**Kick-off: right below-elbow prosthesis**

The orthopaedic clinics we supply need a myoelectric forearm and hand for people who have lost the right arm below the elbow. The clinic fits it and services it. Plan for 150 a year in one hand size, each fitted to its wearer, who has a sound left hand.

Size and fit
- 505 mm from elbow end to middle fingertip, to match the other arm. No more than 95 mm across the four fingers. 970 g ready to wear.
- It stays on without a harness. Our reference wearer measures 70 mm across the elbow's bony points, and the flesh just above can be closed in to 60 mm.

Use
- Carries 25 kg from hooked fingers and takes a 90 kg push on the closed fist.
- The thumb holds 40 N in a three-finger grip. Open, it survives a 100 N push. A knock must not break a finger.
- From the open hand, the index fingertip presses with 1.2 kg and the thumb with 1.5 kg.
- Fingers and thumb average 55°/s unloaded and wrap uneven objects. A grip holds with the power off.
- Three-finger and key grips are both needed.
- The wrist turns through at least 200° and stays put under the thumb's 1.5 kg.
- One charge, by USB-C, lasts 16 hours and 500 grips.
- Sweat and rain splashes, no immersion.

Service
- The wearer takes the hand off without tools.
- The clinic changes one finger with hand tools and leaves the others alone.

Cost
- €6,000 to make, and €30,000 for all tooling.

We are a small medical-device workshop with machining, sheet work, polymer printing, laminating and assembly. Regular suppliers cover casting, forging, plastic and rubber moulding, springs, heat treatment, coatings and electronics.

---

**What the loads come to**

The 25 kg is 245 N, or 61 N on each finger. A handle lies about 40 mm from the knuckle, so each knuckle must hold 2.45 N·m. The 90 kg push gives 883 N, or 221 N per knuckle. On the thumb, 40 N at 80 mm is 3.2 N·m. These holding loads are far above what the fingertips press with, so I want a drive that locks itself and a motor sized only for pressing.

**Where five drives fit**

Uneven objects call for a drive per finger. A worm and wheel at the knuckle would also lock. But 2.45 N·m on a 6 mm wheel radius is about 410 N. On one tooth of module 0.5, 5 mm wide, that is some 470 MPa, too much for gear bronze. A screw and nut spreads the load over many turns, so I take an M4 x 0.7 screw, whose nut pulls a link on an 8 mm crank.

With its gearmotor this drive reaches 83 mm behind the pivot. A finger's first segment is only 46.5 mm long, so the finger drives lie in the palm, where the middle knuckle is 96.5 mm from the wrist. The thumb is 98 mm long and holds its own drive. All five share motor, flange, nut, link and bearing, which helps the cost.

The motor is a 10 mm coreless type with a 25:1 gearhead. Limited to 0.95 A it gives 4.4 mN·m, so 4.4 x 25 x 0.8 = 88 N·mm at the screw. At 31% thread efficiency the nut pulls 2π x 88 x 0.31 / 0.7, about 240 N. The lever is 6.3 mm with the finger open and 5.0 mm shut, which gives 1.5 and 1.2 N·m.

The hook load on a shut finger puts 2,450 / 5.0 = 490 N on the thrust bearing, which is rated 720 N static. In the three-finger grip the thumb's bearing sees 3,200 / 7.6 = 420 N. The finger's nut pulls and the thumb's pushes, so their bearings sit on opposite sides of the screw's collar.

**Fingers that curl, and fold when knocked**

A motor for each middle joint would break the mass and the cost. Instead a 1.5 mm strut from the knuckle to the tip crosses the first segment and curls the tip as the finger closes.

Two 1 mm side plates of hard 301 steel carry each finger. The 3 mm drive pin sits in a link eye 9.6 mm wide, so only 0.8 mm lies between the eye's edge and the middle of each plate, and the pin hardly bends. The pin pulls on the end of a curved slot. A knock folds the finger some 45° along that slot without moving the nut, and two springs bring it back. The plates stop on the knuckle both straight and shut, so a push on the fist passes from the covers into metal and not through the drive.

Knuckles are milled from 7075, because they hold bores, pivot and stops in one piece. Plates and struts are laser-cut and then reamed. Finger pitch is 21.4 mm.

**A thumb with two places**

The thumb needs to face the fingers for one grip and lie beside the index for the other. A sixth motor would do it, but the wearer has a left hand, and both mass and cost are tight. So the thumb swings 68° by hand between two stops. A sprung roller holds it with 115 N x tan 49° x 5.5 mm = 0.73 N·m before friction. The bracket is hardened 420 steel, since the roller rides on its crest. Two horns on it stop the open thumb directly.

**The wrist**

The wrist is also turned by hand. The open thumb's pad stands about 124 mm off the wrist axis, so 1.5 kg there gives 1.8 N·m. A 410 N wave spring loads a 20° cone and a flat washer. At a friction of 0.10 they hold 0.10 x 410 x (16.1 / sin 20° + 14.1) = 2.5 N·m. A hard push closes a 0.4 mm gap, and hub and sleeve then meet metal to metal. A three-lug bayonet, turned 48° and locked by a knurled screw, lets the hand come off without tools. A four-pole coaxial connector serves as slip ring, so no cable twists.

**Holding on to the elbow**

The socket follows the limb's scan and cups the elbow. Its hard neck is 76 mm wide and clears the 70 mm bones. Two foam pads, 8 mm thick, close it in to 60 mm, so only foam gives way as the arm goes in.

**Covers at 150 a year**

Apart from the forearm shell and the socket, there are 14 plastic shapes. Even at €5,000 a mould they would cost €70,000, more than twice the tooling budget. I sinter them all in PA12, socket and shell included, since those change with the wearer. That also lets the 1.5 mm palm wall carry ribs that bear on the drive housings. Moulds remain only for what must be soft: grip pads, palm pad, thumb boot and condyle pads. The condyle pads follow the limb, so their moulds change with the wearer too.

**Supply and leads**

The 7.2 V, 1,150 mAh pack lies in the forearm opposite a round unit with button, fuse and USB-C. Five motors at their limit draw 4.75 A, within the slip ring's 5 A. One board above the finger drives takes a numbered plug from every motor. The thumb's lead crosses two moving joints, so it is fine-stranded. The electrode cables lie in loops, so that the socket comes out before they are unplugged.

**Building and mending it**

Each drive is built as a cartridge and slid into its housing, and each finger is finished around that. The wrist is set and locked, the chassis bolted on, then fingers, thumb, board and shells follow.

To change a finger, the clinic lifts the magnetic back panel, removes the back shell, palm shell and knuckle cover, pulls one plug, undoes two M2.5 screws, tips the finger down off the frame and draws it out forwards. On the index, the leads of the thumb and its position sensor must first be freed from the drive. Small holes in the board let the key through, so the board stays. The rear screw has only 1.5 mm of room above it, so it stays in the frame and pushes the finger off as it is undone.

**Check against the brief**

- Length: met, 318 + 187 = 505 mm.
- Width across the fingers: met, about 86 mm with their slight fan, against 95 mm.
- Mass: missed. I estimate 481 g for the forearm and 615 g for the hand, about 1.1 kg. Metal load paths and five full drives cost the difference. To lose the 126 g, and what the elbow lock below adds, before release, I would laminate the forearm shell and socket thinly in carbon fibre, at more handwork; what that saves has to be worked out. If it is too little, would the buyer take a heavier arm?
- No harness: to be tested. I expect it to hold for light pulls only, see the next line.
- 25 kg: missed with a straight arm. In the hand each finger's thrust bearing takes 490 of its 720 N and the rest is to be tested, but I estimate that the foam pads hold only about 100 N along the limb. More needs a bent elbow. About 9 kg on a single finger also reaches the bearing's limit. A straight arm would slide out and drop the load, which can hurt the wearer, so before release the pads must get hard backs that the wearer closes and locks behind the elbow's bones once the arm is in, and that hold 245 N plus the prosthesis's own 11 N. What the skin bears there has to be tested, and the lock adds weight. Neither this lock nor the carbon-fibre shell and socket is in the model yet: it still has plain foam pads and sintered PA12.
- 90 kg push: to be tested.
- Thumb, 40 N: the drive holds it, at 420 N on the bearing. The whole thumb is to be tested.
- Thumb, 100 N push: to be tested. The horns take it only when the thumb is fully open. Off them, I expect 45 to 70 N to reach the bearing's rating, so a stronger thrust bearing for the part-open thumb has to be worked out before release.
- Knock: to be tested.
- Pressing force: about 1.5 N·m / (76.5 + 1.3 x 30 mm) = 13 N at the index and 1.2 N·m / 80 mm = 15 N at the thumb, against 11.8 and 14.7 N. Both depend on greased screws, so to be tested.
- Speed: missed as the pack runs down. At 7.2 V, 7 mm/s over 11.3 mm takes 1.6 s for 90°, or 56°/s, which leaves almost nothing in hand: below about 7.1 V it drops under 55°/s. It is a slow hand, because I geared it for force. It needs a faster motor winding, and the pressing force must then be worked out again.
- Uneven objects: met, each finger stops by itself.
- Holding without power: met, as the screw's 3.6° lead angle lies below its friction angle, about 8° at 31% efficiency.
- Both grips: the thumb's two places give them, though a modest sideways push clicks it over. How firmly they hold is to be tested, and if the thumb slips, the detent needs a stiffer spring.
- Wrist: the turn is met, with 230° against 200°. Holding, 2.5 against 1.8 N·m, rests on a greased friction of 0.10, so it is to be tested. Its bayonet takes no other maker's hand.
- Charge: met on paper, 16 h x 16 mA + 500 x 1.2 mAh = 856 mAh, of the pack's 1,150.
- Splashes: to be tested. The finger joints are open; a bulkhead shields the control board.
- Hand off without tools: met.
- One finger changed alone: met, though the index also means refastening two leads.
- Cost and tooling: not costed, so neither the €6,000 nor the €30,000 is shown. Sintered covers, five like drives and the hand-set thumb and wrist serve them. Both need quotes before release, which must include condyle-pad moulds for each wearer.

design.py (build123d, millimetres) builds the pieces and their assembly, and ends with product, the parts list, where each made piece names the folder of its shop programs. Its other words: bodies: what moves as one, the first standing still; joins: how the copies of a body hold; joints: a tree, each at 0 in the pose drawn; stops: copies that meet at the end of a range; loops: pins that close a linkage; couples: gears, screws, belts and cables; followers: pushed along until they touch; springs: their two ends; order: each copy with the way it comes from, and how far; show: about six seconds of the product at work; stands: false if it is held, hung or bolted down; mounted: what a wall, door or bench holds; slings: cloth or cord fast to two bodies; yearly: how many are made in a year; spec: the ratings, loads, sizes and flows of such a product; drives: what moves each axis; tools: tool points with their payload; harnesses: wires and cables with their ends, holds and runs, cut to length. Part 1 of 3:

FILE: design.py
"""Right below-elbow myoelectric prosthesis: socket, forearm, friction wrist and a hand with five lead-screw drives."""
import math
from bisect import bisect
from functools import cache
from itertools import accumulate

from build123d import *

# ---------------------------------------------------------------- sizes
# Arm frame: x from the wrist face to the fingers, y toward the thumb, z out of the back of the hand.
ARM = Pos(0, 0, 47.3) * Rot(90, 0, 0)
PITCH = {1.4: 0.3, 2: 0.4, 2.5: 0.45, 3: 0.5, 4: 0.7, 8: 1.25}  # ISO metric coarse threads
SEAM = 0.4  # gap between covers

# Forearm. Rows: lower point x, y; upper point x, y; half width; fullness.
FOREARM_END, FOREARM_WALL, SOCKET_WALL = -1.7, 2.8, 3
FOREARM = ((FOREARM_END, -25.4, FOREARM_END, 25.4, 25.4, 2), (-21, -28.5, -21, 28, 27.3, 2), (-48, -32, -48, 31.5, 30, 2),
           (-75, -36, -75, 34.3, 32.5, 2), (-102, -39.3, -102, 36, 35, 2), (-130, -42, -130, 37.7, 37, 2),
           (-160, -43.7, -160, 42, 39, 2), (-184, -43.7, -183, 52.5, 41, 2), (-212, -44.5, -204, 60.5, 43, 2.1),
           (-246, -47.3, -217, 63, 44.5, 2.1), (-271, -42.7, -224, 63.6, 45, 2.1), (-293, -26, -230, 63.6, 44.3, 2.1),
           (-304.5, -5, -237, 64, 43.5, 2.2), (-320.5, 13, -247, 67.5, 41.5, 2.3), (-334, 36, -259, 75, 41, 2.3))
# Room for the limb. The socket hangs on the elbow: it cups the olecranon 9 deep, and two foam pads close it in from 70 at the epicondyles to 60 above them
LIMB = ((-337, 50, -272, 81, 35, 2.3), (-316, 16.5, -252, 64.5, 30, 2.2), (-299, 4, -242, 59.5, 30, 2.1), (-286, -13, -233, 54.5, 35, 2.1),
        (-265, -26, -220, 47.5, 33.5, 2.1), (-236, -33, -200, 36, 28.5, 2.1), (-207, -34, -183, 22, 24.5, 2), (-188, -33, -172, 12, 21, 2))
LIMB_END = 17  # depth of its round end
NECK_HALF, NECK_WALL = 38, 1.6  # the hard neck behind the pads is wider than the epicondyles
CONDYLE_AT, CONDYLE_TURN, CONDYLE_PAD = (-283, 42), 42, (52, 60, 16)  # the pads' zone, which the rim trims: across, along, corner radius
SHELL_RIM = ((-316, -9), (-304.5, -5), (-303, 10), (-298, 22), (-284, 30), (-263, 37), (-245, 45.5), (-233, 56), (-225, 64), (-219, 73))
SOCKET_RIM = ((-330, 8), (-320.5, 13), (-312, 29), (-297, 42), (-276, 49), (-263, 55), (-252, 63), (-241, 75))
BRIM_R, BRIM_STEP, SCREW_DOME = 1.5, 0.8, (18, 2.2)  # the brim lies a step below the shell's rim; dome: radius, height over the screw's tip
SOCKET_PIVOT, SOCKET_TURN, SOCKET_WAY = (-217, 52), 16, (-0.83, 0.56, 0)  # the socket is tipped about the elbow's crease, and leaves the shell this way
SOCKET_SCREWS = (((-218, 45.1, 33), (-0.08, -0.59, -0.8), 14), ((-290.5, -20, 19.9), (0.7, 0.56, -0.45), 12))  # seat, direction, length
ELECTRODE, ELECTRODE_AT, ELECTRODE_TURN = (27, 18, 10), (-208, -1, 25.8), (0, 9, -24)
ELECTRODE_LEG, ELECTRODE_SEAT, SEAL_T = (3.5, 5.5), (7, 3), 0.5  # heights of its legs; the seat's margins
CAP_WALL, CAP_EAR, CAP_SCREWS, SEAL_SQUEEZE = 1.3, (6.5, 2.5), ((3, -14.5), (3, 14.5)), 0.1  # the electrode's cap; ear: diameter, height
BATTERY, BATTERY_AT = (102, 33, 8), (-90, 0, -20)
DRAIN_X, DRAIN_D = -31.5, 2.5
CUFF_X, CUFF_GROOVE = -6, (1.2, 0.3)  # the shallow line round the forearm's end: width, depth
POWER_AT, POWER_D, POWER_THREAD, POWER_SEAT = (-62, 1.5, 29.6), 22.5, 18, 4.5
LENS, LENS_X, USB, USB_X = (11, 7), 3, (8.34, 2.56), -3.6  # USB: mouth of a USB Type-C receptacle

# Wrist, along x
WRIST_D, WRIST_GAP, WRIST_RANGE = 51, 0.2, 115
RING_D, RING_BACK, RING_WEB, RING_HOLE, RING_BORE = 46, -28, -24, 25, 40
SLEEVE_BACK, FINE_PITCH = -10, 1
BAYONET_D, BAYONET_X, BAYONET_TURN = 43, -4.7, 48  # across the lugs; back of the ring's lip; degrees from entry to stop
BAYONET_LUGS, BAYONET_HALF = (0, 110, 250), 25  # uneven, so that the hand enters one way only
HUB_D, HUB_FACE, SPIGOT_D, HUB_THREAD, HUB_BACK = 44, 4, 25, 24, -19
HUB_HOLLOW = (19, -7)  # diameter, floor
BUSH_D, FRICTION_D, FRICTION_X, TAKE_UP = 28, 33, -12.8, 0.8  # the nut can be run up so far, to set the friction and to take up wear
CONE_ANGLE, WRIST_NUT_D = 20, (32, 36)  # half angle of the friction cone; the nut's body and cup
WAVE_D, WAVE_X = 31, -3.5
WASHER_T, WASHER_TABS, TAB_W, TAB_R = 1.2, (-40, 40), 3, 17.6  # the friction washer is keyed to the sleeve: angles, width and end centre of the notches
STOP_R, STOP_W, STOP_X = 18, 2.2, -2.6
LOCK_X, LOCK_R, LOCK_HEAD, NUT_LOCK_X = -7.4, 25.8, (12, 2.5), -16.5  # the screws that lock bayonet and nut; head of DIN 653 M3
COAX_D, COAX_PIN, COAX_NOSE, COAX_FLANGE, COAX_SCREW_R = 12, 6, 10, 36, 15
COAX_GAP = 0.4  # the bushing's sprung contacts bridge it, so the plug carries no side load
WRIST_BOARD, COAX_TAIL, COAX_TAILS = (24, 1.6), 1, [(x, y) for x in (-8, 8) for y in (-3, 3)]

# Hand. Rows: x; y from, to; z from, to; fullness above, below; widest line; depth of the valleys between the knuckles.
HAND = ((WRIST_GAP, -25.5, 25.5, -25.5, 25.5, 2, 2, 0, 0), (4.5, -31, 30.3, -26, 26, 2.1, 2.1, -1, 0), (12, -36.5, 35.5, -26, 26.5, 2.2, 2.4, -2, 0),
        (22, -39, 38, -25, 26.5, 2.5, 2.7, -2, 0), (45, -40, 40.3, -21, 25, 3.2, 3.2, -2, 0), (73, -40.8, 40.2, -16, 22, 4.5, 4, -2, 0),
        (80, -41, 40.1, -15, 20.8, 5.5, 4, -2, 0), (89, -41.3, 40, -14, 19.3, 7.5, 4, -2, 3), (101, -41.6, 40, -13, 17.2, 10, 4, -2, 5.4))
HAND_WALL, BACK_WALL, RECESS = 1.5, 2.4, (0.7, 1.2)
SPLIT_Z, COVER_X, VALLEY_W = 1, 73, 4.4
SPLIT_STEP = (49, -4)  # beside the thumb the seam steps down, so that it meets the opening squarely and leaves no thin points: x, z
PANEL_Y = 0.6
PANEL = ((68.3, 0), (67.5, 14), (64.8, 23.3), (57.5, 28), (46, 29.6), (34, 29.5), (24, 27.3), (19.4, 21.5), (22.7, 14.6), (27, 7.3), (28.4, 0))
NOTCH_AT, NOTCH = (41, 28.6), (8.5, 4.8)  # nail notches beside the panel
CAP_LENGTH, CAP_HALF = 26, 19.5
MAGNET, MAGNETS = (5, 2), ((42, 0, 22.4), (60, 0, 20.3))
BULKHEAD_X = (84.3, 85.4)  # keeps splashes from the board
PAD_X, PAD_RIBS = (19.5, 75), range(26, 72, 5)  # the ribs
PAD_CORNER, PAD_LINE = 4.5, (-4.6, -3.6)  # on the hand's edge the pad has cut corners and a groove: z from, to
PAD_BED, PALM_RIB = 0.5, 1.2

# Chassis
FLANGE_X, BAR_X, BAR_Y, RAIL_Y, RAIL_W, RAIL_STEP = 9, (63, 84), (-35.6, 34.6), 19.5, 4.4, (40, 69)
CHASSIS_Z, RAIL_Z, BOSS_D, CORNER_R = (-9, 9.5), -2, 4.2, 3.2
RAIL_RELIEF = (9.5, 24.5, 1.5, 1)  # the swing bracket's heel passes under the rail: x from, to; depth; corner radius
HUB_SCREWS = [(y, z) for y in (-9, 9) for z in (-4.5, 4.5)]
COVER_SCREWS, HEEL_SCREW = ((79, -20.8), (79, 20.8)), (12, -RAIL_Y)
BOARD_X, BOARD_HALF, BOARD_Z, BOARD_T, STANDOFF = (29, 71), 29, 11, 1.2, 6
BOARD_SCREWS = [(x, y) for x in (41, 60) for y in (-RAIL_Y, RAIL_Y)]
BACK_SCREW_Z, SETUP_BUTTON = 21.3, (66.5, -2.5)
# Ribs inside the palm, which bear on the drive housings and on the chassis' rail: x, y from, to; and y, x from, to
CROSS_RIBS, LONG_RIBS = ((27, -34, -4), (36, -34, -4), (45.5, -35, 0), (56, -36, 33), (66, -36, 33), (75, -36, 33)), ((-RAIL_Y, 27, 56), (-5, 27, 56), (7, 49, 56))
HEEL_LAND = ((20, 27), (-9, -4))  # under the thumb mount, on which it bears: x and y from, to

# Fingers, from index to little. Side frame: origin on the knuckle pin, x along the finger, y toward its back, z along the pin.
DIGITS = ("index", "middle", "ring", "little", "thumb")
KNUCKLE_X, MIDDLE_Y, KNUCKLE_Z, FINGER_PITCH, FAN = (95.5, 96.5, 96.5, 95.5), 10, 4, 21.4, 2
FIRST_LENGTH, FINGER_RANGE = 46.5, 90
TIP_LENGTH = {"short": 34, "medium": 38, "long": 44}
FIRST = ((-8, -8.8, 8.8, -10, 12.6, 3, 4.5, 1), (9, -8.8, 8.8, -10, 12.4, 3, 4.5, 1), (22, -8.4, 8.4, -8.8, 10.8, 2.8, 3, 0.5),
         (35, -7.7, 7.7, -7.8, 8.2, 3, 3, -0.3), (44, -7.6, 7.6, -7.4, 5.8, 4, 3.5, -1), (53, -7.6, 7.6, -7.2, 5, 4, 3.5, -1))
FINGER_WALL, HOOD_X, HOOD_STEP, CHEEK_R = 2.6, 2.5, 8.5, 6
HEEL_X, BELLY_X = (6.5, 10.5), 14.2  # the side plate's closing stop; the cover's underside begins clear of the drive housing
FLOOR_END, FLOOR_GROOVE = 38.5, ((30, -4), (40, -6.5), (40, -4))  # the cover's solid floor ends clear of the tip core's ear, and is grooved for the strut
FINGER_PANEL, PANEL_TONGUE = (11.5, 35, 11.8, 10.6), (38, FIRST_LENGTH - 2, 6)  # from, to, widths
PANEL_BORDER = ((10, 14), (10.5, 9.3, 3), (35.5, 5.3, 3), (38, 9))  # the sunk border round the panel, seen from the side
PIVOT_D, DRIVE_PIN_D, NUT_PIN_D, PIN_D, PLAY = 4, 3, 2.5, 2, 0.05
PRESS, LIGHT_PRESS, SLIP, PRINT_GAP = 0.02, 0.01, 0.03, 0.25  # interference in aluminium and bronze; in steel; off a turned shaft; room round a sintered face
PIVOT_BUSH, BUSH_BORE = (4, 5.5, 4), 4.03  # ISO 3547; its bore when pressed into a 5.5 H7 hole
FRAME_SPIGOT, ANCHOR_SPIGOT, SPIGOT_LENGTH, PIVOT_HEAD = 3, 1.5, 0.9, (4, 0.5)
FORK_W, FORK_R, EYE_R, SEAT_R, SLOT_W = 10, 9.5, 4, 4.4, 1.8
STRUT_A, STRUT_B, STRUT_T, STRUT_EAR = (5, 4.5), (3.5, -5), 1.5, (8, 2.2)  # pins on knuckle and tip; the springs' pin
STRUT_ARCH = (12.5, -5.5, -6)  # the hollow in which the link's eye passes as a knock folds the finger: centre, radius
PLATE_T, PLATE_Z, SPACER_AT, SPRING_PIN, YIELD = 1, 5.1, (17, -3.4), (39.1, 1.8), 45
SPRING_D, SPRING_WIRE, SPRING_Z = 4, 0.5, 2.9
TANG, STRIP_W = (7, 17, -3, 1, 5), 8.6  # tang: x from, to; y from, to; width
NAIL_LENGTH = 15
# Holes across a tip, through which its pad's flanks are joined: x, z; the end ones count from the fingertip
ROOT_KEY, END_KEYS, KEY_D = (9, 3.2), ((-14.5, -5), (-7.5, -7.8)), 2

# Drive, alike in fingers and thumb
CRANK, LINK, LINK_T, LINK_R, CLEVIS_W, DRIVE_Y, SCREW_D = 8, 11.5, 3, 2.3, 3.3, -7, 4
LINK_EYE = (2.6, 9.6)  # radius, width: it carries the drive pin right up to the cheeks
BLOCK_X, BLOCK_Y, BLOCK_W, BLOCK_CHAMFER, BLOCK_SCREWS = (-53, -10.5), (-13.5, 1), 13, 3, (-15.5, -28)
NUT_D, NUT_X, CLEVIS_X, KEY_X, KEY_FLOOR = 8, (-18.2, 2.6), -2.6, -21.6, 2.95
SCREW_TIP, THREAD_END, COLLAR_D, TAIL_X, TAIL_SLOT = -19.7, -35.6, 9, -45.2, (1.5, 3)  # slot: width, depth
LEDGE_X, THRUST_X = -35.6, -42  # the screw's collar and thrust bearing lie between the bore's ledge and the motor flange
THRUST_BEARING, THRUST_WASHER = (4, 10, 4), (4.2, 10, 1)
MOTOR_D, MOTOR_X, MOTOR_LENGTH, MOTOR_PILOT, MOTOR_SCREW, MOTOR_SCREW_R = 10, -46, 37, (4, 0.6), (1.4, 5), 3.5
SHAFT_D, SHAFT_LENGTH, SHAFT_FLATS = 2, 3.6, 1.4
FLANGE_SLOT, FLANGE_PIN = (2.8, 1.5), (MOTOR_X + PLAY + PIN_D / 2, 4.3)  # slot for the screws' heads: width, depth; the two cross pins: x, z
DOG_SCREW, DOG = (3, 4), (2, 0.9)  # ISO 4028 set screw, and its point; as the nut's key it is run down, then backed off half a turn

# Thumb. Its frame lies on the flexion pin: x along the thumb, z toward its back.
SWING_AT, SWING_ANGLE, SWING_RANGE, SWING_SHAFT = (24.5, -15.5), 38, 68, 4
MOUNT_AT, MOUNT_YAW = (3.5, -2.2), 5  # the mount is turned on the chassis, so that the opposed thumb closes between index and middle finger
THUMB_PIN, THUMB_OPEN, THUMB_RANGE = (27, -3.6, 15.5), 80, 84
BRACKET_X, BRACKET_HALF, BARREL_R, FORK_FLOOR, LUG_W = (9, 22), 7.1, 5.3, 7.5, 4
HORN, SWING_STOP = 10.5, (3.1, 5.5)  # height of the thumb's back stop over its pin; the land that stops the swing
MOUNT_SCREWS, MOUNT_T, MOUNT_Y = ((6.5, 14.5), (31.5, RAIL_Y)), 4, -19.5
LUG_RELIEF = (1.6, 1.1)  # corner reliefs, set off diagonally to leave the stop face wide: radius, offset
# The swing's detent: a roller on a plunger, and a cam with one round crest between two notches
ROLLER, CREST_R, NOTCH_R = (4, 10), 1.1, 2.6
DETENT_BORE, DETENT_HALF, PLUNGER_LENGTH, DETENT_SCREW = 8.2, 5, 8, (8, 6)  # half: of its boss
DETENT_SPARE = 0.5  # the screw's tip stands so far into the spring's bore, and can be backed off as far
SWING_MAGNET = (-7, 2.5)
THUMB = ((12, -10.3, 9.5, -3.2, 16, 3, 3, 7), (19, -10.5, 10.5, -3.8, 18, 3, 3, 7), (38, -10.5, 10.5, -3.6, 17.9, 3, 3, 7), (52, -10.6, 10.6, -4.2, 17.8, 3, 3, 7),
         (70, -9.8, 9.8, -0.7, 17.2, 2.8, 2.6, 7.5), (81, -9.8, 9.8, -1.8, 16.2, 2.5, 2.4, 7), (89, -9.5, 9.5, -3, 14.8, 2.3, 2.2, 6))
THUMB_END, THUMB_SEAM = 9, 39
THUMB_SCREW = (32, 0, -3.3)  # clear of the boot's cuff
THUMB_PAD = ((48, -8), (50, -2.5), (55, 2.8), (68, 6.4), (83, 8.7), (92, 11.6), (96, 18))
THUMB_BED, THUMB_PAD_T = 0.4, 1.3  # the pad stands proud of its shallow bed
THUMB_KEYS, THUMB_PEGS = ((56.5, -0.6), (87, 1.5), (87, 6.8), (92.5, 5)), ((63, 2.2), (70, 3.3), (77, 3.2))  # through the tip, and into its flanks
LEAD_WAY = ((0, -9.2), (54, -9.2), (66, -8))  # the outer wall of the lead's channel
THUMB_LINE = ((47, -7), (45, 3), (47.5, 8.5), (53, 11.7), (65, 14), (77, 15), (82, 18))
THUMB_GROOVES, GROOVE_W = ((0, 1, 0), (0.42, 0.86, -1.7)), 0.7  # along that line: share from, to, offset
BOOT = ((-36, -14, 19, -24, 18, 2.6, 2.4, 2), (-24, -21.5, 25, -28, 23.2, 2.7, 2.5, 2), (-14, -21, 25, -26, 24.4, 2.6, 2.6, 2.5),
        (-8, -19.4, 22, -24, 24, 2.6, 2.5, 3.5), (-4, -14, 16.5, -19.5, 21, 2.6, 2.4, 5), (-0.3, -16.8, 17.4, -19.5, 22.6, 2.6, 2.4, 5.5),
        (3.3, -11.9, 12.2, -12, 17.6, 2.6, 2.5, 6), (6.8, -14.8, 14.2, -12.5, 20.8, 2.7, 2.6, 6.5), (10.3, -11.4, 11, -5.8, 17, 2.9, 2.9, 7),
        (15, -13.6, 13.2, -7, 21.2, 2.8, 2.8, 7), (19, -13, 12.8, -6.6, 21.2, 2.8, 2.8, 7), (22, -11.5, 11.5, -4.8, 19, 3, 3, 7),
        (32, -11.4, 11.4, -4.6, 18.9, 3, 3, 7))
BOOT_END = 27  # the cuff is trimmed here
BOOT_WALL = 1.2  # 30 Shore A
BOOT_GROOVE, BOOT_BEAD = 2, 1.6  # the shells' edges lie so deep in the skirt, between its lip and a bead of this thickness

# ---------------------------------------------------------------- places worked out from the sizes
SIDE, ALONG = Rot(90, 0, 0), Rot(0, 90, 0)  # stand a flat piece on edge; lay a round piece along x
UPRIGHT, OVER = Rot(-90, 0, 0), Rot(180, 0, 0)  # turn z to y; turn over
FINGERS = [Pos(x, MIDDLE_Y + (1 - k) * FINGER_PITCH, KNUCKLE_Z) * Rot(0, 0, (1 - k) * FAN) for k, x in enumerate(KNUCKLE_X)]
MOUNT = Pos(*MOUNT_AT) * Rot(0, 0, MOUNT_YAW)
MOUNT_SEATS = [tuple((MOUNT.inverse() * Pos(*at)).position)[:2] for at in MOUNT_SCREWS]
SWING = MOUNT * Pos(0, *SWING_AT) * Rot(-90 - SWING_ANGLE, 0, 0)
OPEN_THUMB = Pos(*THUMB_PIN) * Rot(0, -THUMB_OPEN, 0)
THUMB_FRAME = SWING * OPEN_THUMB
DRIVE_PIN = (CRANK / math.sqrt(2), -CRANK / math.sqrt(2))
LINK_ANGLE = math.degrees(math.asin((DRIVE_PIN[1] - DRIVE_Y) / LINK))
NUT_PIN_X, STROKE = DRIVE_PIN[0] - LINK * math.cos(math.radians(LINK_ANGLE)), 2 * DRIVE_PIN[0]
KEYWAY = (KEY_X - NUT_PIN_X, KEY_X - NUT_PIN_X + STROKE)
# A finger's nut pulls and the thumb's pushes, so their thrust bearings lie on opposite sides of the collar.
FINGER_COLLAR = (THRUST_X + PLAY, LEDGE_X - THRUST_BEARING[2])
THUMB_COLLAR = (THRUST_X + THRUST_BEARING[2], LEDGE_X - THRUST_WASHER[2] - PLAY)
STRUT_END = (FIRST_LENGTH + STRUT_B[0], STRUT_B[1])
STRUT_LENGTH = math.dist(STRUT_A, STRUT_END)
STRUT_PLACE = Pos(*STRUT_A) * Rot(0, 0, math.degrees(math.asin((STRUT_END[1] - STRUT_A[1]) / STRUT_LENGTH)))
SPRING_EYE = (STRUT_PLACE * Pos(*STRUT_EAR)).position
SPRING_WAY = (Vector(SPRING_PIN) - SPRING_EYE).normalized()
SPRING_ENDS = (SPRING_EYE - SPRING_WAY * PIN_D / 2, Vector(SPRING_PIN) + SPRING_WAY * PIN_D / 2)  # the hooks bear on the pins' far faces
SPRING_LENGTH = round((SPRING_ENDS[1] - SPRING_ENDS[0]).length, 2)
KNUCKLE_SCREWS = [tuple((f * Pos(x, 0)).position)[:2] for f in FINGERS for x in BLOCK_SCREWS]
BAR_Z = KNUCKLE_Z + BLOCK_Y[1]
MOUNT_FACE, MOUNT_Z, DETENT_X = SWING_AT[0] - BARREL_R - 0.1, SWING_AT[1] - DETENT_HALF, sum(BRACKET_X) / 2
CREST = (BARREL_R - CREST_R) * complex(math.cos(math.radians(SWING_RANGE / 2)), math.sin(math.radians(SWING_RANGE / 2)))  # its centre, along and across the plunger
ROLLER_SEAT = CREST.real + math.sqrt((ROLLER[0] / 2 + CREST_R) ** 2 - CREST.imag ** 2)
ROLLER_Y, DETENT_SEAT = SWING_AT[0] - ROLLER_SEAT, MOUNT_Y + DETENT_SCREW[1]
DETENT_LENGTH = round(ROLLER_Y - PLUNGER_LENGTH - DETENT_SEAT, 2)
SOCKET_SEATS = [(Location(Plane((x, y, s * z), z_dir=(-u, -v, -s * w))), length) for (x, y, z), (u, v, w), length in SOCKET_SCREWS for s in (1, -1)]
ELECTRODES = [Pos(*ELECTRODE_AT[:2]) * Rot(0, 0, ELECTRODE_TURN[2]) * turn * Pos(0, 0, ELECTRODE_AT[2]) * Rot(0, ELECTRODE_TURN[1], 0) for turn in (Rot(), OVER)]
CAP_SEATS = [place * Pos(*at, ELECTRODE_LEG[1]) for place in ELECTRODES for at in CAP_SCREWS]


# ---------------------------------------------------------------- sculpted bodies
def section(x, y0, y1, z0, z1, above, below, mid, valley=0, count=12):
    """The outline across x: two half superellipses, the upper with the valleys between the knuckles."""
    y, half, edges = (y0 + y1) / 2, (y1 - y0) / 2, []
    for high, power in ((z1 - mid, above), (z0 - mid, below)):
        turns = [k * math.pi / 400 for k in range(401)]
        rise = [abs(math.sin(t)) ** (2 / power) if 0 < k < 400 else 0 for k, t in enumerate(turns)]
        fine = [complex(y + half * math.copysign(abs(math.cos(t)) ** (2 / power), math.cos(t)), mid + high * r) for t, r in zip(turns, rise)]
        run = [0, *accumulate(abs(b - a) for a, b in zip(fine, fine[1:]))]
        spots = [(bisect(run, s := run[-1] * k / count) - 1, s) for k in range(1, count)]
        points = [fine[0], *(fine[i] + (fine[i + 1] - fine[i]) * (s - run[i]) / (run[i + 1] - run[i]) for i, s in spots), fine[-1]]
        dips = [valley * (high > 0) * sum(math.exp(-((p.real - MIDDLE_Y - k * FINGER_PITCH) / VALLEY_W) ** 2) for k in (0.5, -0.5, -1.5)) for p in points]
        dips[0] = dips[-1] = 0
        ways = [Vector(0, 0, math.copysign(run[-1] / count, way * high)) for way in (1, -1)]
        edges.append(Edge.make_spline([Vector(x, p.real, p.imag - d) for p, d in zip(points, dips)], ways, parameters=list(range(count + 1)), scale=False))
    return Wire(edges)


def even(rows, count):
    """Rows at even steps, on curves that pass through the given ones and never overshoot them."""
    steps = [math.hypot(b[0] - a[0], max(abs(v - u) for u, v in zip(a[1:5], b[1:5]))) for a, b in zip(rows, rows[1:])]
    rates = [[(v - u) / h for u, v in zip(a, b)] for a, b, h in zip(rows, rows[1:], steps)]
    slopes = [rates[0], *([2 * p * q / (p + q) if p * q > 0 else 0 for p, q in zip(a, b)] for a, b in zip(rates, rates[1:])), rates[-1]]
    out = []
    for i in range(count):
        s, k = i * sum(steps) / (count - 1), 0
        while k < len(steps) - 1 and s > steps[k]:
            s, k = s - steps[k], k + 1
        t, h = s / steps[k], steps[k]
        out.append([(1 + 2 * t) * (1 - t) ** 2 * a + t * (1 - t) ** 2 * h * p + t * t * (3 - 2 * t) * b + t * t * (t - 1) * h * q
                    for a, b, p, q in zip(rows[k], rows[k + 1], slopes[k], slopes[k + 1])])
    return out


DOME = [(math.cos(math.radians(a)), math.sin(math.radians(a))) for a in range(12, 85, 12)]  # share of the width, share of the depth


@cache
def skin(rows, wall=0, top=None, dome=0, past=0, steps=20, count=12):
    """A smooth solid along x, wall inside the rows (top: on their upper side); dome rounds its far end, past lengthens both ends."""
    inset = []
    for k, r in enumerate(rows):
        a, b = rows[max(k - 1, 0)], rows[min(k + 1, len(rows) - 1)]
        walls = zip(range(1, 5), (wall, -wall, wall, -(top or wall)))
        inset.append([r[0], *(r[i] + w * math.hypot(1, (b[i] - a[i]) / (b[0] - a[0])) for i, w in walls), *r[5:]])
    inset[0][0] -= past
    if dome:
        x, y0, y1, z0, z1, above, below, mid = inset[-1]
        inset += [[x + (dome - wall) * d, y0 * f, y1 * f, mid + (z0 - mid) * f, mid + (z1 - mid) * f, above, below, mid] for f, d in DOME]
    else:
        inset[-1][0] += past
    return Solid.make_loft([section(*r, count=count) for r in even(inset, steps)])


@cache
def bent_skin(rows, wall=0, dome=0, past=0):
    """The same through sections that fan out round the elbow."""
    rows = [list(r) for r in rows]
    for k, (xa, ya, xb, yb, half, n) in enumerate(rows):
        up = Vector(xb - xa, yb - ya).normalized()
        out = Vector(up.Y, -up.X) * past * ((k == 0) - (k == len(rows) - 1))
        a, b = Vector(xa, ya) + up * wall + out, Vector(xb, yb) - up * wall + out
        rows[k] = [a.X, a.Y, b.X, b.Y, half - wall, n]
    for f, d in DOME[2:] if dome else ():
        f, d = f / DOME[1][0], (d - DOME[1][1]) / (1 - DOME[1][1])
        centre = (a + b) / 2 + Vector(up.Y, -up.X) * (dome - wall) * d
        low, high = centre - (b - a) * f / 2, centre + (b - a) * f / 2
        rows.append([low.X, low.Y, high.X, high.Y, (half - wall) * f, n])
    wires = []
    for xa, ya, xb, yb, half, n in even(rows, 40):
        high = math.hypot(xb - xa, yb - ya) / 2
        place = Pos((xa + xb) / 2, (ya + yb) / 2) * Rot(0, 0, math.degrees(math.atan2(xa - xb, yb - ya)))
        wires.append(place * section(0, -high, high, -half, half, n, n, 0))
    sides = [Shell.make_loft([Wire([w.edges().sort_by(Axis.Z)[k]]) for w in wires]).face() for k in (0, 1)]
    return Solid(Shell([*sides, Face(wires[0]), Face(wires[-1])]))


def hand_skin(wall=0, top=None):
    return skin(HAND, wall, top, past=0.1 * wall, steps=22, count=32)


def thumb_skin(wall=0):
    return skin(THUMB, wall, dome=THUMB_END, past=wall, steps=36)


@cache
def boot_skin(wall=0):
    """The bellows; its wall is measured square to the folds."""
    rows, inset = even(BOOT, 80), []
    for row in rows:
        near = [(r, math.sqrt(wall ** 2 - (r[0] - row[0]) ** 2)) for r in rows if abs(r[0] - row[0]) <= wall]
        inset.append([row[0], *(s * max(s * r[i] + w for r, w in near) for i, s in enumerate((1, -1, 1, -1), 1)), *row[5:]])
    inset[0][0] -= 0.1 * wall
    inset[-1][0] += 0.1 * wall
    return Solid.make_loft([section(*r) for r in inset])


def tip_skin(length, wall=0):
    rows = ((0, -6.4, 6.4, -7, 5.5, 3.4, 2.4, -1), (8, -6.9, 6.9, -7.8, 5.4, 3, 2.4, -1.2), (length - 20, -6.9, 6.9, -9.2, 4, 2.8, 2.4, -2.5),
            (length - 14, -7.1, 7.1, -11.8, 2, 2.5, 2.3, -4.8), (length - 8, -7.1, 7.1, -14, -0.8, 2.3, 2.2, -8))
    return skin(rows, wall, dome=8, steps=26)


# ---------------------------------------------------------------- features
def hole(at, along, d, depth, thread=0, fit=False):
    """A hole as data: tapped over the length thread, reamed if it is a fit."""
    return dict(at=tuple(at), along=tuple(along), d=d, depth=depth, thread=thread, fit=fit)


def rod(at, along, d, length, mode=Mode.ADD):
    add(Solid.make_cylinder(d / 2, length, Plane(at, z_dir=along)), mode=mode)


def bore(at, along, d, depth):
    rod(at, along, d, depth, Mode.SUBTRACT)


def drill(holes):
    for h in holes:
        bore(h["at"], h["along"], h["d"] - (PITCH[h["d"]] if h["thread"] else 0), h["depth"])
        if h["thread"]:
            bore(h["at"], h["along"], h["d"], h["thread"])


def countersink(at, along, d, depth):
    """Seat and clearance hole of an ISO 10642 screw whose head ends at the point."""
    add(Solid.make_cone(1.12 * d, 0, 1.12 * d, Plane(at, z_dir=along)), mode=Mode.SUBTRACT)
    bore(at, -Vector(along), 2.24 * d, 5)
    bore(at, along, d + 0.2, depth)


def brick(xs, ys, zs):
    return Solid.make_box(xs[1] - xs[0], ys[1] - ys[0], zs[1] - zs[0], Plane((xs[0], ys[0], zs[0])))


def prism(sketch, z0, z1):
    return Pos(0, 0, z0) * Solid.extrude(sketch.face(), (0, 0, z1 - z0))


def polygon(*corners):
    """A sketch through corners (x, y) or (x, y, radius)."""
    with BuildSketch() as sketch:
        with BuildLine():
            Polyline(*[c[:2] for c in corners], close=True)
        make_face()
        for x, y, r in (c for c in corners if len(c) > 2):
            fillet(sketch.vertices().sort_by_distance((x, y, 0))[0], r)
    return sketch.sketch


def curved(points, *corners):
    """A sketch bounded by a spline through the points, and closed over the corners."""
    with BuildSketch() as sketch:
        with BuildLine():
            Spline(*points)
            Polyline(points[-1], *corners, points[0])
        make_face()
    return sketch.sketch


def belt(*circles):
    """A sketch bounded like a belt laid anticlockwise round circles (x, y, r); a negative r is a hollow, 0 a corner."""
    runs = []
    for (x, y, r), (u, v, s) in zip(circles, circles[1:] + circles[:1]):
        a = math.atan2(v - y, u - x) - math.acos((r - s) / math.hypot(u - x, v - y))
        runs.append((a, (x + r * math.cos(a), y + r * math.sin(a)), (u + s * math.cos(a), v + s * math.sin(a))))
    with BuildSketch() as sketch:
        with BuildLine():
            for k, (x, y, r) in enumerate(circles):
                (a, _, start), (b, end, onward) = runs[k - 1], runs[k]
                if r:
                    middle = a + ((b - a) % math.tau if r > 0 else -((a - b) % math.tau)) / 2
                    ThreePointArc(start, (x + r * math.cos(middle), y + r * math.sin(middle)), end)
                Line(end, onward)
        make_face()
    return sketch.sketch


def arc_slot(radius, start, end, width):
    """A sketch of a curved slot about the origin, between two angles."""
    with BuildSketch() as sketch:
        with BuildLine(mode=Mode.PRIVATE):
            arc = CenterArc((0, 0), radius, start, end - start)
        SlotArc(arc, width)
    return sketch.sketch


def turned(*steps):
    """Adds a body of revolution about z through (diameter, z)."""
    revolve(Plane.XZ * polygon(*[(d / 2, z) for d, z in steps]).face(), Axis.Z)


X, Y, Z = (1, 0, 0), (0, 1, 0), (0, 0, 1)
BACK, INWARD, DOWN = (-1, 0, 0), (0, -1, 0), (0, 0, -1)
ALL = (-70, 70)


# ---------------------------------------------------------------- forearm
def behind(rim, shift=0):
    """All that lies on the elbow's side of a trim line."""
    return Pos(Vector(SOCKET_WAY) * shift) * prism(curved(rim, (rim[-1][0], 110), (-360, 110), (-360, rim[0][1])), *ALL)


def screw_post(seat, length, keep):
    """The shell's or the socket's part of the post round a screw; they slide apart as the socket comes out."""
    out, slide = Plane(seat).z_dir, Vector(SOCKET_WAY).normalized()
    post = Solid.make_cylinder(5, length + 8, Plane(seat.position + out * 2, z_dir=-out))
    return post.split(Plane(seat.position - out * (length - 5), z_dir=out - slide * out.dot(slide)), keep)


def make_forearm_shell():
    with BuildPart() as shell:
        add(bent_skin(FOREARM))
        with BuildPart(mode=Mode.SUBTRACT):
            add(bent_skin(FOREARM, FOREARM_WALL, past=1))
            add(brick((RING_BACK - 2, 1), ALL, ALL), mode=Mode.SUBTRACT)
            x, _, z = BATTERY_AT
            for rib in (x - 40, x, x + 40):  # battery cradle
                slot = brick((rib - 6, rib + 6), (-BATTERY[1] / 2 - 0.3, BATTERY[1] / 2 + 0.3), (z, 0))
                add(brick((rib - 4, rib + 4), ALL, (-60, z + 4)) - slot, mode=Mode.SUBTRACT)
            bore(Vector(POWER_AT) - (0, 0, POWER_SEAT), Z, POWER_D + 2, 10)
            for seat, length in SOCKET_SEATS:
                add(screw_post(seat, length, Keep.TOP), mode=Mode.SUBTRACT)
        add(behind(SHELL_RIM), mode=Mode.SUBTRACT)
        bore((0, 0, 0), BACK, RING_D + 2 * PRINT_GAP, -RING_BACK)
        bore((LOCK_X, 0, -LOCK_R), Z, 3.6, 4)
        bore((LOCK_X, 0, -LOCK_R), DOWN, LOCK_HEAD[0] + 2 * PRINT_GAP, 4)
        bore((DRAIN_X, 0, 0), DOWN, DRAIN_D, 40)
        add(brick((CUFF_X - CUFF_GROOVE[0], CUFF_X), ALL, ALL) - bent_skin(FOREARM, CUFF_GROOVE[1]), mode=Mode.SUBTRACT)
        bore((0, 0, 0), BACK, RING_D - 4, 3 - RING_BACK)
        bore(POWER_AT, Z, POWER_D + 2 * PRINT_GAP, 5)
        bore(POWER_AT, DOWN, POWER_THREAD + 2 * PRINT_GAP, 5)
        for seat, length in SOCKET_SEATS:
            bore(seat.position, Plane(seat).z_dir, 8, 5)
            bore(seat.position, -Plane(seat).z_dir, 4.4, length)
    return shell.part


def neck(wall=0, more=0):
    """The room for both condyle pads, grown by a wall, and by more round their outline."""
    across, along, r = CONDYLE_PAD
    with BuildSketch() as zone:
        with Locations(Pos(*CONDYLE_AT) * Rot(0, 0, CONDYLE_TURN)):
            RectangleRounded(across + 2 * more, along + 2 * more, r + more)
    return bent_skin(tuple((*row[:4], NECK_HALF, row[5]) for row in LIMB[:5]), -wall) & prism(zone.sketch, *ALL)


def make_inner_socket():
    long, wide, _ = ELECTRODE
    with BuildPart() as socket:
        add(bent_skin(FOREARM, BRIM_STEP))
        add(behind(SHELL_RIM, SEAM), mode=Mode.INTERSECT)
        add(bent_skin(LIMB, -SOCKET_WALL, LIMB_END))
        add(neck(NECK_WALL, NECK_WALL) - behind(SHELL_RIM, NECK_WALL))
        for seat, length in SOCKET_SEATS:
            add(screw_post(seat, length, Keep.BOTTOM))
        for place in ELECTRODES:  # flat seats
            add(place * prism(electrode_outline(*ELECTRODE_SEAT), -2, ELECTRODE_LEG[1]))
        for seat in CAP_SEATS:
            rod(seat.position, -Plane(seat).z_dir, CAP_EAR[0], 7)
        with BuildPart(mode=Mode.SUBTRACT):
            add(bent_skin(LIMB, 0, LIMB_END))
            for seat, length in SOCKET_SEATS:  # a low dome keeps each screw's tip from the skin
                with Locations(seat * Pos(0, 0, SCREW_DOME[0] - SCREW_DOME[1] - length) * SIDE):
                    Sphere(SCREW_DOME[0], mode=Mode.SUBTRACT)
        add(behind(SOCKET_RIM), mode=Mode.SUBTRACT)
        fillet(socket.faces().filter_by(GeomType.EXTRUSION).sort_by(Axis.X)[0].edges(), BRIM_R)
        add(neck(), mode=Mode.SUBTRACT)
        for seat in CAP_SEATS:
            bore(seat.position, -Plane(seat).z_dir, 3, 5)
        for seat, length in SOCKET_SEATS:
            bore((seat * Pos(0, 0, 7 - length)).position, -Plane(seat).z_dir, 5, 7.7)
        for place in ELECTRODES:
            add(place * prism(electrode_outline(0.2, 0.2), -6, 8), mode=Mode.SUBTRACT)
            add(place * brick((-long / 2 - 4.2, long / 2 + 4.2), (-1.5, 1.5), (ELECTRODE_LEG[0], 8)), mode=Mode.SUBTRACT)
    return socket.part


def condyle_blank():
    return (neck(more=-PRINT_GAP) & brick((-360, 0), (-110, 110), (0, 70))) - behind(SOCKET_RIM, -SEAM)


def make_outer_condyle_pad():
    # Skinned closed-cell foam, 110 kPa at half its thickness, bonded in its pocket. An epicondyle dents it by 4 to 5 of its 8 mm
    # with about 45 N on its way in or out; it then springs back, and the pair holds about 100 N along the socket
    with BuildPart() as pad:
        add(condyle_blank())
        add(bent_skin(LIMB, 0, LIMB_END), mode=Mode.SUBTRACT)
        rim = pad.faces().filter_by(GeomType.EXTRUSION)[0]
        fillet(rim.edges().sort_by(SortBy.LENGTH)[-2:].sort_by(Axis.Z)[0], 2 * BRIM_R)  # lead-in
    return pad.part


def make_inner_condyle_pad():
    with BuildPart() as pad:
        mirror(make_outer_condyle_pad(), Plane.XY)
    return pad.part


def electrode_outline(longer=0, wider=0):
    with BuildSketch() as sketch:
        RectangleRounded(ELECTRODE[0] + 2 * longer, ELECTRODE[1] + 2 * wider, 3 + wider)
    return sketch.sketch


def make_electrode():
    long, _, thick = ELECTRODE
    with BuildPart() as electrode:
        add(prism(electrode_outline(), 0, thick - 0.5))
        for x in (-9, 0, 9):  # skin contacts
            add(brick((x - 2.2, x + 2.2), (-6, 6), (-0.5, 0)))
        add(brick((-long / 2 - 4, long / 2 + 4), (-1.5, 1.5), ELECTRODE_LEG))  # suspension legs
        add(Pos(*ELECTRODE_SOCKET) * ALONG * OVER * plug_room(*SH_PLUG), mode=Mode.SUBTRACT)
    return electrode.part


def seal_outline():
    with BuildSketch() as sketch:
        add(electrode_outline(*(margin - PRINT_GAP for margin in ELECTRODE_SEAT)))
        add(electrode_outline(-0.2, -0.2), mode=Mode.SUBTRACT)
    return sketch.sketch


def make_electrode_seal():
    # Self-adhesive; it hugs the electrode, lies under the cap's rim and keeps sweat out of the forearm
    with BuildPart() as seal:
        extrude(seal_outline(), SEAL_T)
    return seal.part


def make_electrode_cap():
    # Its roof backs the electrode against the limb's push, 19 N at 40 kPa; its rim squeezes the seal; one end is open for the plug
    seat, back, (ear, high) = ELECTRODE_LEG[1], ELECTRODE[2] - 0.5, CAP_EAR
    rim, wall = seat + SEAL_T - SEAL_SQUEEZE, PRINT_GAP + CAP_WALL
    with BuildPart() as cap:
        add(prism(electrode_outline(wall, wall), rim, back + CAP_WALL))
        fillet(cap.edges().group_by(Axis.Z)[-1], CAP_WALL)
        add(prism(electrode_outline(*(margin - PRINT_GAP for margin in ELECTRODE_SEAT)), rim, rim + CAP_WALL))
        for at in CAP_SCREWS:
            add(Pos(*at) * brick((-ear / 2, ear / 2), sorted((0, -at[1])), (seat, seat + high)))
            rod((*at, seat), Z, ear, high)
        add(prism(electrode_outline(*ELECTRODE_SEAT), seat, rim), mode=Mode.SUBTRACT)
        add(prism(electrode_outline(PRINT_GAP, PRINT_GAP), seat, back), mode=Mode.SUBTRACT)
        add(brick((ELECTRODE[0] / 2 - 1, 30), (-SH_PLUG[0], SH_PLUG[0]), ALL), mode=Mode.SUBTRACT)
        for at in CAP_SCREWS:
            countersink((*at, seat + high), DOWN, 2, high)
    return cap.part


def make_battery():
    with BuildPart() as battery:
        Box(*BATTERY, align=(Align.CENTER, Align.CENTER, Align.MIN))
        fillet(battery.edges().filter_by(Axis.X), 2)
        add(Pos(*BATTERY_SOCKET) * ALONG * plug_room(*XT30_PLUG), mode=Mode.SUBTRACT)
    return battery.part


def oval(size, x, more=0):
    with BuildSketch() as sketch:
        with Locations((x, 0)):
            SlotOverall(size[0] + 2 * more, size[1] + 2 * more, rotation=90)
    return sketch.sketch


XT30_PLUG, SH_PLUG = (10.2, 5.2, 6), (4, 2.8, 2.5)  # XT30, and JST SH with three poles
BATTERY_SOCKET, ELECTRODE_SOCKET = (-BATTERY[0] / 2, 0, BATTERY[2] / 2), (ELECTRODE[0] / 2, 0, 7.6)


def plug_room(wide, high, deep):
    return brick((-high / 2 - 0.1, high / 2 + 0.1), (-wide / 2 - 0.1, wide / 2 + 0.1), (0, deep))


def make_power_unit():
    with BuildPart() as unit:
        rod((0, 0, 0), Z, POWER_D, 4.6)
        fillet(unit.edges().sort_by(Axis.Z)[-1], 3)
        rod((0, 0, 0), DOWN, POWER_THREAD, 17)
        add(prism(oval(LENS, LENS_X, 0.3), 2, 5), mode=Mode.SUBTRACT)
        add(prism(oval(LENS, LENS_X, 0.8), 2, 3), mode=Mode.SUBTRACT)
        add(prism(oval(USB, USB_X, 0.4), -2.5, 5), mode=Mode.SUBTRACT)
        add(prism(oval(USB, USB_X, 1.2), -2.5, -1.7), mode=Mode.SUBTRACT)
    return unit.part


def make_power_button():
    with BuildPart() as button:
        add(prism(oval(LENS, LENS_X), 2, 5.4))
        fillet(button.edges().group_by(Axis.Z)[-1], 0.8)
        add(prism(oval(LENS, LENS_X, 0.75), 2, 3))  # captive rim
    return button.part


def make_usb_socket():
    with BuildPart() as socket:
        add(prism(oval(USB, USB_X, 0.4), -2.5, 4.6))
        add(prism(oval(USB, USB_X, 1.2), -2.5, -1.7))  # captive rim
        add(prism(oval(USB, USB_X), -1.6, 5), mode=Mode.SUBTRACT)
        add(brick((USB_X - 0.35, USB_X + 0.35), (-3.35, 3.35), (-1.6, 3.6)))
    return socket.part


def make_power_nut():
    with BuildPart() as nut:
        with BuildSketch():
            RegularPolygon(10.5, 6, major_radius=False)
            Circle(POWER_THREAD / 2, mode=Mode.SUBTRACT)
        extrude(amount=-3)
    return nut.part


# ---------------------------------------------------------------- wrist
RING_HOLES = [hole((0, y, RING_BACK), Z, 2.5, RING_WEB - RING_BACK, RING_WEB - RING_BACK) for y in (-COAX_SCREW_R, COAX_SCREW_R)]
# The jigs of the lock holes and of the bayonet's stop pin locate on the ring's notches and on the sleeve's lugs.
RING_HOLES += [hole((RING_D / 2, 0, LOCK_X), BACK, 3.4, 3)]
RING_GROOVES, RING_CHAMBER = (-16, -21), (BAYONET_D + 0.2, 6)  # glue grooves, 2 wide; room for the lugs: diameter, length
NECK_D, NOTCH_W, GAP_W = RING_BORE - PLAY, 3.2, 6.2
BAYONET_STOP = Rot(0, 0, BAYONET_TURN - BAYONET_HALF) * Pos(NECK_D / 2, 0, (FOREARM_END + BAYONET_X) / 2) * ALONG
BAYONET_PIN_DEPTH = 2.7
SLEEVE_HOLES = [hole((BAYONET_D / 2, 0, LOCK_X), BACK, 3, 7.7, 7.7)]
BAYONET_PIN_HOLES = [hole(BAYONET_STOP.position, -Plane(BAYONET_STOP).z_dir, PIN_D - PRESS, BAYONET_PIN_DEPTH, fit=True)]
# Curved slots: radius, from, to, width
RING_NOTCHES = [((RING_CHAMBER[0] - NOTCH_W) / 2 + 0.1, a + BAYONET_TURN - BAYONET_HALF, a + BAYONET_TURN + BAYONET_HALF, NOTCH_W) for a in BAYONET_LUGS]
LUG_GAPS = [((NECK_D + GAP_W) / 2 - 0.1, a + BAYONET_HALF + 2, b - BAYONET_HALF - 2, GAP_W) for a, b in zip(BAYONET_LUGS, (*BAYONET_LUGS[1:], 360))]


def make_wrist_ring():
    chamber, long = RING_CHAMBER
    with BuildPart() as ring:
        turned((RING_HOLE, RING_BACK), (RING_D - 1, RING_BACK), (RING_D, RING_BACK + 0.5), (RING_D, FOREARM_END), (RING_BORE + 0.8, FOREARM_END),
               (RING_BORE, FOREARM_END - 0.4), (RING_BORE, RING_WEB), (RING_HOLE, RING_WEB))
        bore((0, 0, BAYONET_X), DOWN, chamber, long)
        for notch in RING_NOTCHES:
            add(prism(arc_slot(*notch), BAYONET_X, 0), mode=Mode.SUBTRACT)
        for z in RING_GROOVES:
            add(Pos(0, 0, z) * tube(RING_D - 1.2, RING_D + 1, 2), mode=Mode.SUBTRACT)
        drill(RING_HOLES)
    return ring.part


WAVE_SEAT, LUG_X = WAVE_D + 0.5, BAYONET_X - PLAY
STOP_ARC = WRIST_RANGE - math.degrees((STOP_W - PIN_D) / 2 / STOP_R)
STOP_GROOVE = (STOP_R, 180 - STOP_ARC, 180 + STOP_ARC, STOP_W)


def tabs(width):
    """The friction washer's tabs, or their notches."""
    with BuildSketch() as sketch:
        with Locations(*[Rot(0, 0, angle) * Pos(TAB_R - TAB_W / 2, 0) for angle in WASHER_TABS]):
            SlotCenterToCenter(TAB_W, width)
    return sketch.sketch


def make_wrist_sleeve():
    with BuildPart() as sleeve:
        turned((BUSH_D + 0.8, SLEEVE_BACK), (BAYONET_D - 1, SLEEVE_BACK), (BAYONET_D, SLEEVE_BACK + 0.5), (BAYONET_D, LUG_X), (NECK_D, LUG_X), (NECK_D, FOREARM_END),
               (WRIST_D, FOREARM_END), (WRIST_D, -WRIST_GAP - 0.3), (WRIST_D - 0.6, -WRIST_GAP), (WAVE_SEAT, -WRIST_GAP), (WAVE_SEAT, WAVE_X), (BUSH_D, WAVE_X),
               (BUSH_D, SLEEVE_BACK + 0.4))
        for gap in LUG_GAPS:
            add(prism(arc_slot(*gap), SLEEVE_BACK, LUG_X), mode=Mode.SUBTRACT)
        add(prism(arc_slot(*STOP_GROOVE), STOP_X, 0), mode=Mode.SUBTRACT)
        extrude(tabs(TAB_W), FOREARM_END, mode=Mode.SUBTRACT)
        drill(SLEEVE_HOLES + BAYONET_PIN_HOLES)
    return sleeve.part


def washer_outline():
    with BuildSketch() as sketch:
        Circle(WAVE_D / 2)
        add(tabs(TAB_W - 0.25))
        Circle(SPIGOT_D / 2 + 0.2, mode=Mode.SUBTRACT)
    return sketch.sketch


def make_friction_washer():
    # The hard-anodised hub turns on it, so the wave spring stands still between washer and sleeve.
    with BuildPart() as washer:
        extrude(washer_outline(), WASHER_T)
    return washer.part


CONE_X = SLEEVE_BACK - TAKE_UP


def cone(x):
    """The friction cone's diameter at x, and x."""
    return FRICTION_D - 2 * (CONE_X - x) * math.tan(math.radians(CONE_ANGLE)), x


def make_friction_bush():
    with BuildPart() as bush:
        turned((SPIGOT_D, FRICTION_X), cone(FRICTION_X), cone(CONE_X), (FRICTION_D, SLEEVE_BACK), (BUSH_D + 0.05, SLEEVE_BACK), (BUSH_D + 0.05, WAVE_X - 0.8),
               (BUSH_D - 0.6, WAVE_X - 0.3), (SPIGOT_D + 0.6, WAVE_X - 0.3), (SPIGOT_D, WAVE_X - 0.6))
    return bush.part


HUB_HOLES = [*(hole((-z, y, HUB_FACE), DOWN, 3, 9, 6.5) for y, z in HUB_SCREWS), hole((-STOP_R, 0, HUB_FACE), DOWN, PIN_D - PRESS, HUB_FACE - WRIST_GAP, fit=True)]
HUB_RELIEF, HUB_SHOULDER, COAX_COLLAR = (HUB_THREAD - 1.6, 1.5), FRICTION_X + 0.5, (14, 1.5)

def make_wrist_hub():
    (relief, width), journal = HUB_RELIEF, SPIGOT_D - PLAY - PRESS  # pressing closes the bush's bore
    with BuildPart() as hub:
        turned((COAX_D, HUB_HOLLOW[1]), HUB_HOLLOW, (HUB_HOLLOW[0], HUB_BACK),
               (HUB_THREAD - 1.2, HUB_BACK), (HUB_THREAD, HUB_BACK + 0.6), (HUB_THREAD, HUB_SHOULDER - width), (relief, HUB_SHOULDER - width),
               (relief, HUB_SHOULDER), (journal, HUB_SHOULDER), (journal, WRIST_GAP), (HUB_D, WRIST_GAP), (HUB_D, HUB_FACE - 0.5), (HUB_D - 1, HUB_FACE),
               (COAX_COLLAR[0] + 0.2, HUB_FACE), (COAX_COLLAR[0] + 0.2, HUB_FACE - COAX_COLLAR[1]), (COAX_D, HUB_FACE - COAX_COLLAR[1]))
        drill(HUB_HOLES)
    return hub.part


WRIST_NUT_HOLES = [hole((x, 0, HUB_BACK), Z, 2, 2.5) for x in (-14, 14)]  # for a pin spanner
NUT_LOCK_HOLES = [hole((0, WRIST_NUT_D[0] / 2, NUT_LOCK_X), INWARD, 3, 4.6, 4.6)]
CUP_FLOOR = FRICTION_X - TAKE_UP


def make_wrist_nut():
    body, cup = WRIST_NUT_D
    with BuildPart() as nut:
        turned((HUB_THREAD, HUB_BACK), (body, HUB_BACK), (body, CUP_FLOOR - 1.2), (cup, FRICTION_X), (cup, CONE_X), cone(CONE_X), cone(CUP_FLOOR), (HUB_THREAD, CUP_FLOOR))
        drill(WRIST_NUT_HOLES + NUT_LOCK_HOLES)
    return nut.part


def make_coaxial_plug():
    with BuildPart() as plug:
        turned((0, RING_WEB), (RING_HOLE - 2.4, RING_WEB), (RING_HOLE - 2.4, RING_BACK), (RING_HOLE - 0.2, RING_BACK), (RING_HOLE - 0.2, RING_WEB), (COAX_FLANGE, RING_WEB),
               (COAX_FLANGE, RING_WEB + 2.5), (COAX_PIN, RING_WEB + 2.5), (COAX_PIN, -2), (COAX_PIN - 2, -1), (0, -1))
        for h in RING_HOLES[:2]:
            countersink((*h["at"][:2], RING_WEB + 2.5), DOWN, 2.5, 2.5)
        for x, y in COAX_TAILS:
            rod((x, y, RING_WEB), DOWN, COAX_TAIL, 6.5)
    return plug.part


def make_wrist_board():
    with BuildPart() as board:
        rod((0, 0, 0), Z, *WRIST_BOARD)
        with Locations(*COAX_TAILS):
            Hole(COAX_TAIL / 2 + 0.1)
    return board.part


def make_coaxial_socket():
    collar, thick = COAX_COLLAR
    with BuildPart() as socket:
        turned((0, 0), (COAX_PIN + COAX_GAP, 0), (COAX_PIN + COAX_GAP, -14), (COAX_D - PLAY, -14), (COAX_D - PLAY, HUB_FACE - thick), (collar, HUB_FACE - thick),
               (collar, HUB_FACE), (COAX_NOSE - 0.1, HUB_FACE), (COAX_NOSE - 0.1, FLANGE_X - 0.4), (COAX_NOSE - 0.9, FLANGE_X), (0, FLANGE_X))
    return socket.part


# ---------------------------------------------------------------- chassis and board
RAIL_IN, RAIL_OUT = RAIL_Y - RAIL_W / 2, RAIL_Y + RAIL_W / 2
CHASSIS_TOP_HOLES = [*(hole((x, y, BOARD_Z), DOWN, 2, 6.5, 4.6) for x, y in BOARD_SCREWS), *(hole((x, y, CHASSIS_Z[1]), DOWN, 2.2, 4.5) for x, y in COVER_SCREWS)]
CHASSIS_LOW_HOLES = [*(hole((x, y, CHASSIS_Z[0]), Z, 2.5, 9, 7) for x, y in MOUNT_SCREWS), hole((*HEEL_SCREW, CHASSIS_Z[0]), Z, 2, 8, 6)]
CHASSIS_END_HOLES = [hole((HUB_FACE, y, z), X, d, FLANGE_X - HUB_FACE) for y, z, d in [(0, 0, COAX_NOSE), *((y, z, 3.2) for y, z in HUB_SCREWS)]]


def chassis_outline():
    return polygon((HUB_FACE, -RAIL_OUT, 1), (BAR_X[0], -RAIL_OUT, CORNER_R), (BAR_X[0], BAR_Y[0], 3), (BAR_X[1], BAR_Y[0], 3),
                   (BAR_X[1], BAR_Y[1], 3), (BAR_X[0], BAR_Y[1], 3), (BAR_X[0], RAIL_OUT, CORNER_R), (HUB_FACE, RAIL_OUT, 1))


def chassis_window(end=BAR_X[0]):
    return polygon((FLANGE_X, -RAIL_IN, CORNER_R), (end, -RAIL_IN, CORNER_R), (end, RAIL_IN, CORNER_R), (FLANGE_X, RAIL_IN, CORNER_R))


def make_chassis():
    with BuildPart() as chassis:
        add(prism(chassis_outline(), *CHASSIS_Z))
        add(prism(chassis_window(), *CHASSIS_Z), mode=Mode.SUBTRACT)
        add(brick((RAIL_STEP[0], 100), ALL, (-20, BAR_Z)), mode=Mode.SUBTRACT)
        for y in (-RAIL_OUT, RAIL_IN):
            add(brick(RAIL_STEP, (y, y + RAIL_W), (RAIL_Z, BAR_Z)))
        x0, x1, deep, r = RAIL_RELIEF
        with BuildSketch(Plane.XZ):
            with Locations(((x0 + x1) / 2, CHASSIS_Z[0])):
                RectangleRounded(x1 - x0, 2 * deep, r)
        extrude(amount=-RAIL_OUT, mode=Mode.SUBTRACT)
        for x, y in BOARD_SCREWS:
            rod((x, y, BOARD_Z), DOWN, BOSS_D, 2)
        drill(CHASSIS_TOP_HOLES + CHASSIS_LOW_HOLES + CHASSIS_END_HOLES)
        for x, y in KNUCKLE_SCREWS:
            countersink((x, y, CHASSIS_Z[1]), DOWN, 2.5, CHASSIS_Z[1] - BAR_Z)
    return chassis.part


# A hex key reaches the covered knuckle screws through the board, so a finger is changed with the board in place.
KEY_HOLE, KEY_HOLES = 2, [(x, y) for x, y in KNUCKLE_SCREWS if x < BOARD_X[1] and abs(y) < BOARD_HALF]


def make_control_board():
    with BuildPart() as board:
        extrude(polygon((BOARD_X[0], -BOARD_HALF, 1), (BOARD_X[1], -BOARD_HALF, 1), (BOARD_X[1], BOARD_HALF, 1), (BOARD_X[0], BOARD_HALF, 1)), BOARD_T)
        with Locations(*BOARD_SCREWS):
            Hole(1.1)
        with Locations(*KEY_HOLES):
            Hole(KEY_HOLE / 2)
    return board.part


# ---------------------------------------------------------------- covers of the hand
def panel_outline(more=0):
    half = [Vector(p) for p in PANEL]
    ring = half + [Vector(p.X, -p.Y) for p in half[-2:0:-1]]
    grown = [p + (ring[(k + 1) % len(ring)] - ring[k - 1]).normalized().cross(Vector(Z)) * more + (0, PANEL_Y) for k, p in enumerate(ring)]
    with BuildSketch() as sketch:
        with BuildLine():
            Spline(*grown, periodic=True)
        make_face()
    return sketch.sketch


def cap_outline(more=0):
    r = CAP_HALF + more
    return polygon((-2, -r), (CAP_LENGTH + more, -r, r - 0.5), (CAP_LENGTH + more, r, r - 0.5), (-2, r))


def finger_room():
    """What the hand's covers leave free for the root of a finger."""
    return SIDE * prism(polygon((HOOD_X - SEAM, 20), (HOOD_X - SEAM, CHEEK_R + 0.5), (-4.5, CHEEK_R + 0.5, 5), (BLOCK_X[1], -3), (BLOCK_X[1], -25), (20, -25), (20, 20)), -11.5, 11.5)


def hand_room():
    return hand_skin(HAND_WALL, BACK_WALL)


def thumb_opening():
    """Where the boot's groove passes through the shells."""
    return THUMB_FRAME * boot_skin(BOOT_GROOVE - 0.1)


def above_seam(end, gap=0):
    x, z = SPLIT_STEP
    return brick((-1, end), ALL, (SPLIT_Z - gap, 40)) + brick((-1, x + gap), (0, ALL[1]), (z - gap, SPLIT_Z))


def make_back_shell():
    floor = hand_skin(*RECESS)
    with BuildPart() as shell:
        add(hand_skin())
        add(above_seam(COVER_X), mode=Mode.INTERSECT)
        add(brick((COVER_X - 1.5 * SEAM, 100), ALL, ALL) - floor, mode=Mode.SUBTRACT)
        with BuildPart(mode=Mode.SUBTRACT):
            add(hand_room())
            for x, y in BOARD_SCREWS:
                bore((x, y, BOARD_Z + BOARD_T + STANDOFF), Z, 6.5, 10)
            for x, y, z in MAGNETS:
                bore((x, y, z - MAGNET[1] - 1), Z, MAGNET[0] + 5, 10)
        with BuildPart(mode=Mode.SUBTRACT):
            with BuildSketch(Plane.XY.offset(5)):
                with Locations(*[(NOTCH_AT[0], PANEL_Y + s * NOTCH_AT[1]) for s in (1, -1)]):
                    Ellipse(*NOTCH)
            extrude(amount=30)
            add([prism(outline(2 * SEAM), 5, 35) for outline in (panel_outline, cap_outline)])
            add(floor, mode=Mode.SUBTRACT)
        add(thumb_opening(), mode=Mode.SUBTRACT)
        for x, y in BOARD_SCREWS:
            countersink((x, y, BACK_SCREW_Z), DOWN, 2, 5)
        for at in MAGNETS:
            bore(at, Z, MAGNET[0] + 3, 5)
            bore(at, DOWN, MAGNET[0] + PRINT_GAP, MAGNET[1])
        bore((*SETUP_BUTTON, BOARD_Z), Z, 2.5, 20)  # with the panel off, a pen reaches the set-up button
    return shell.part
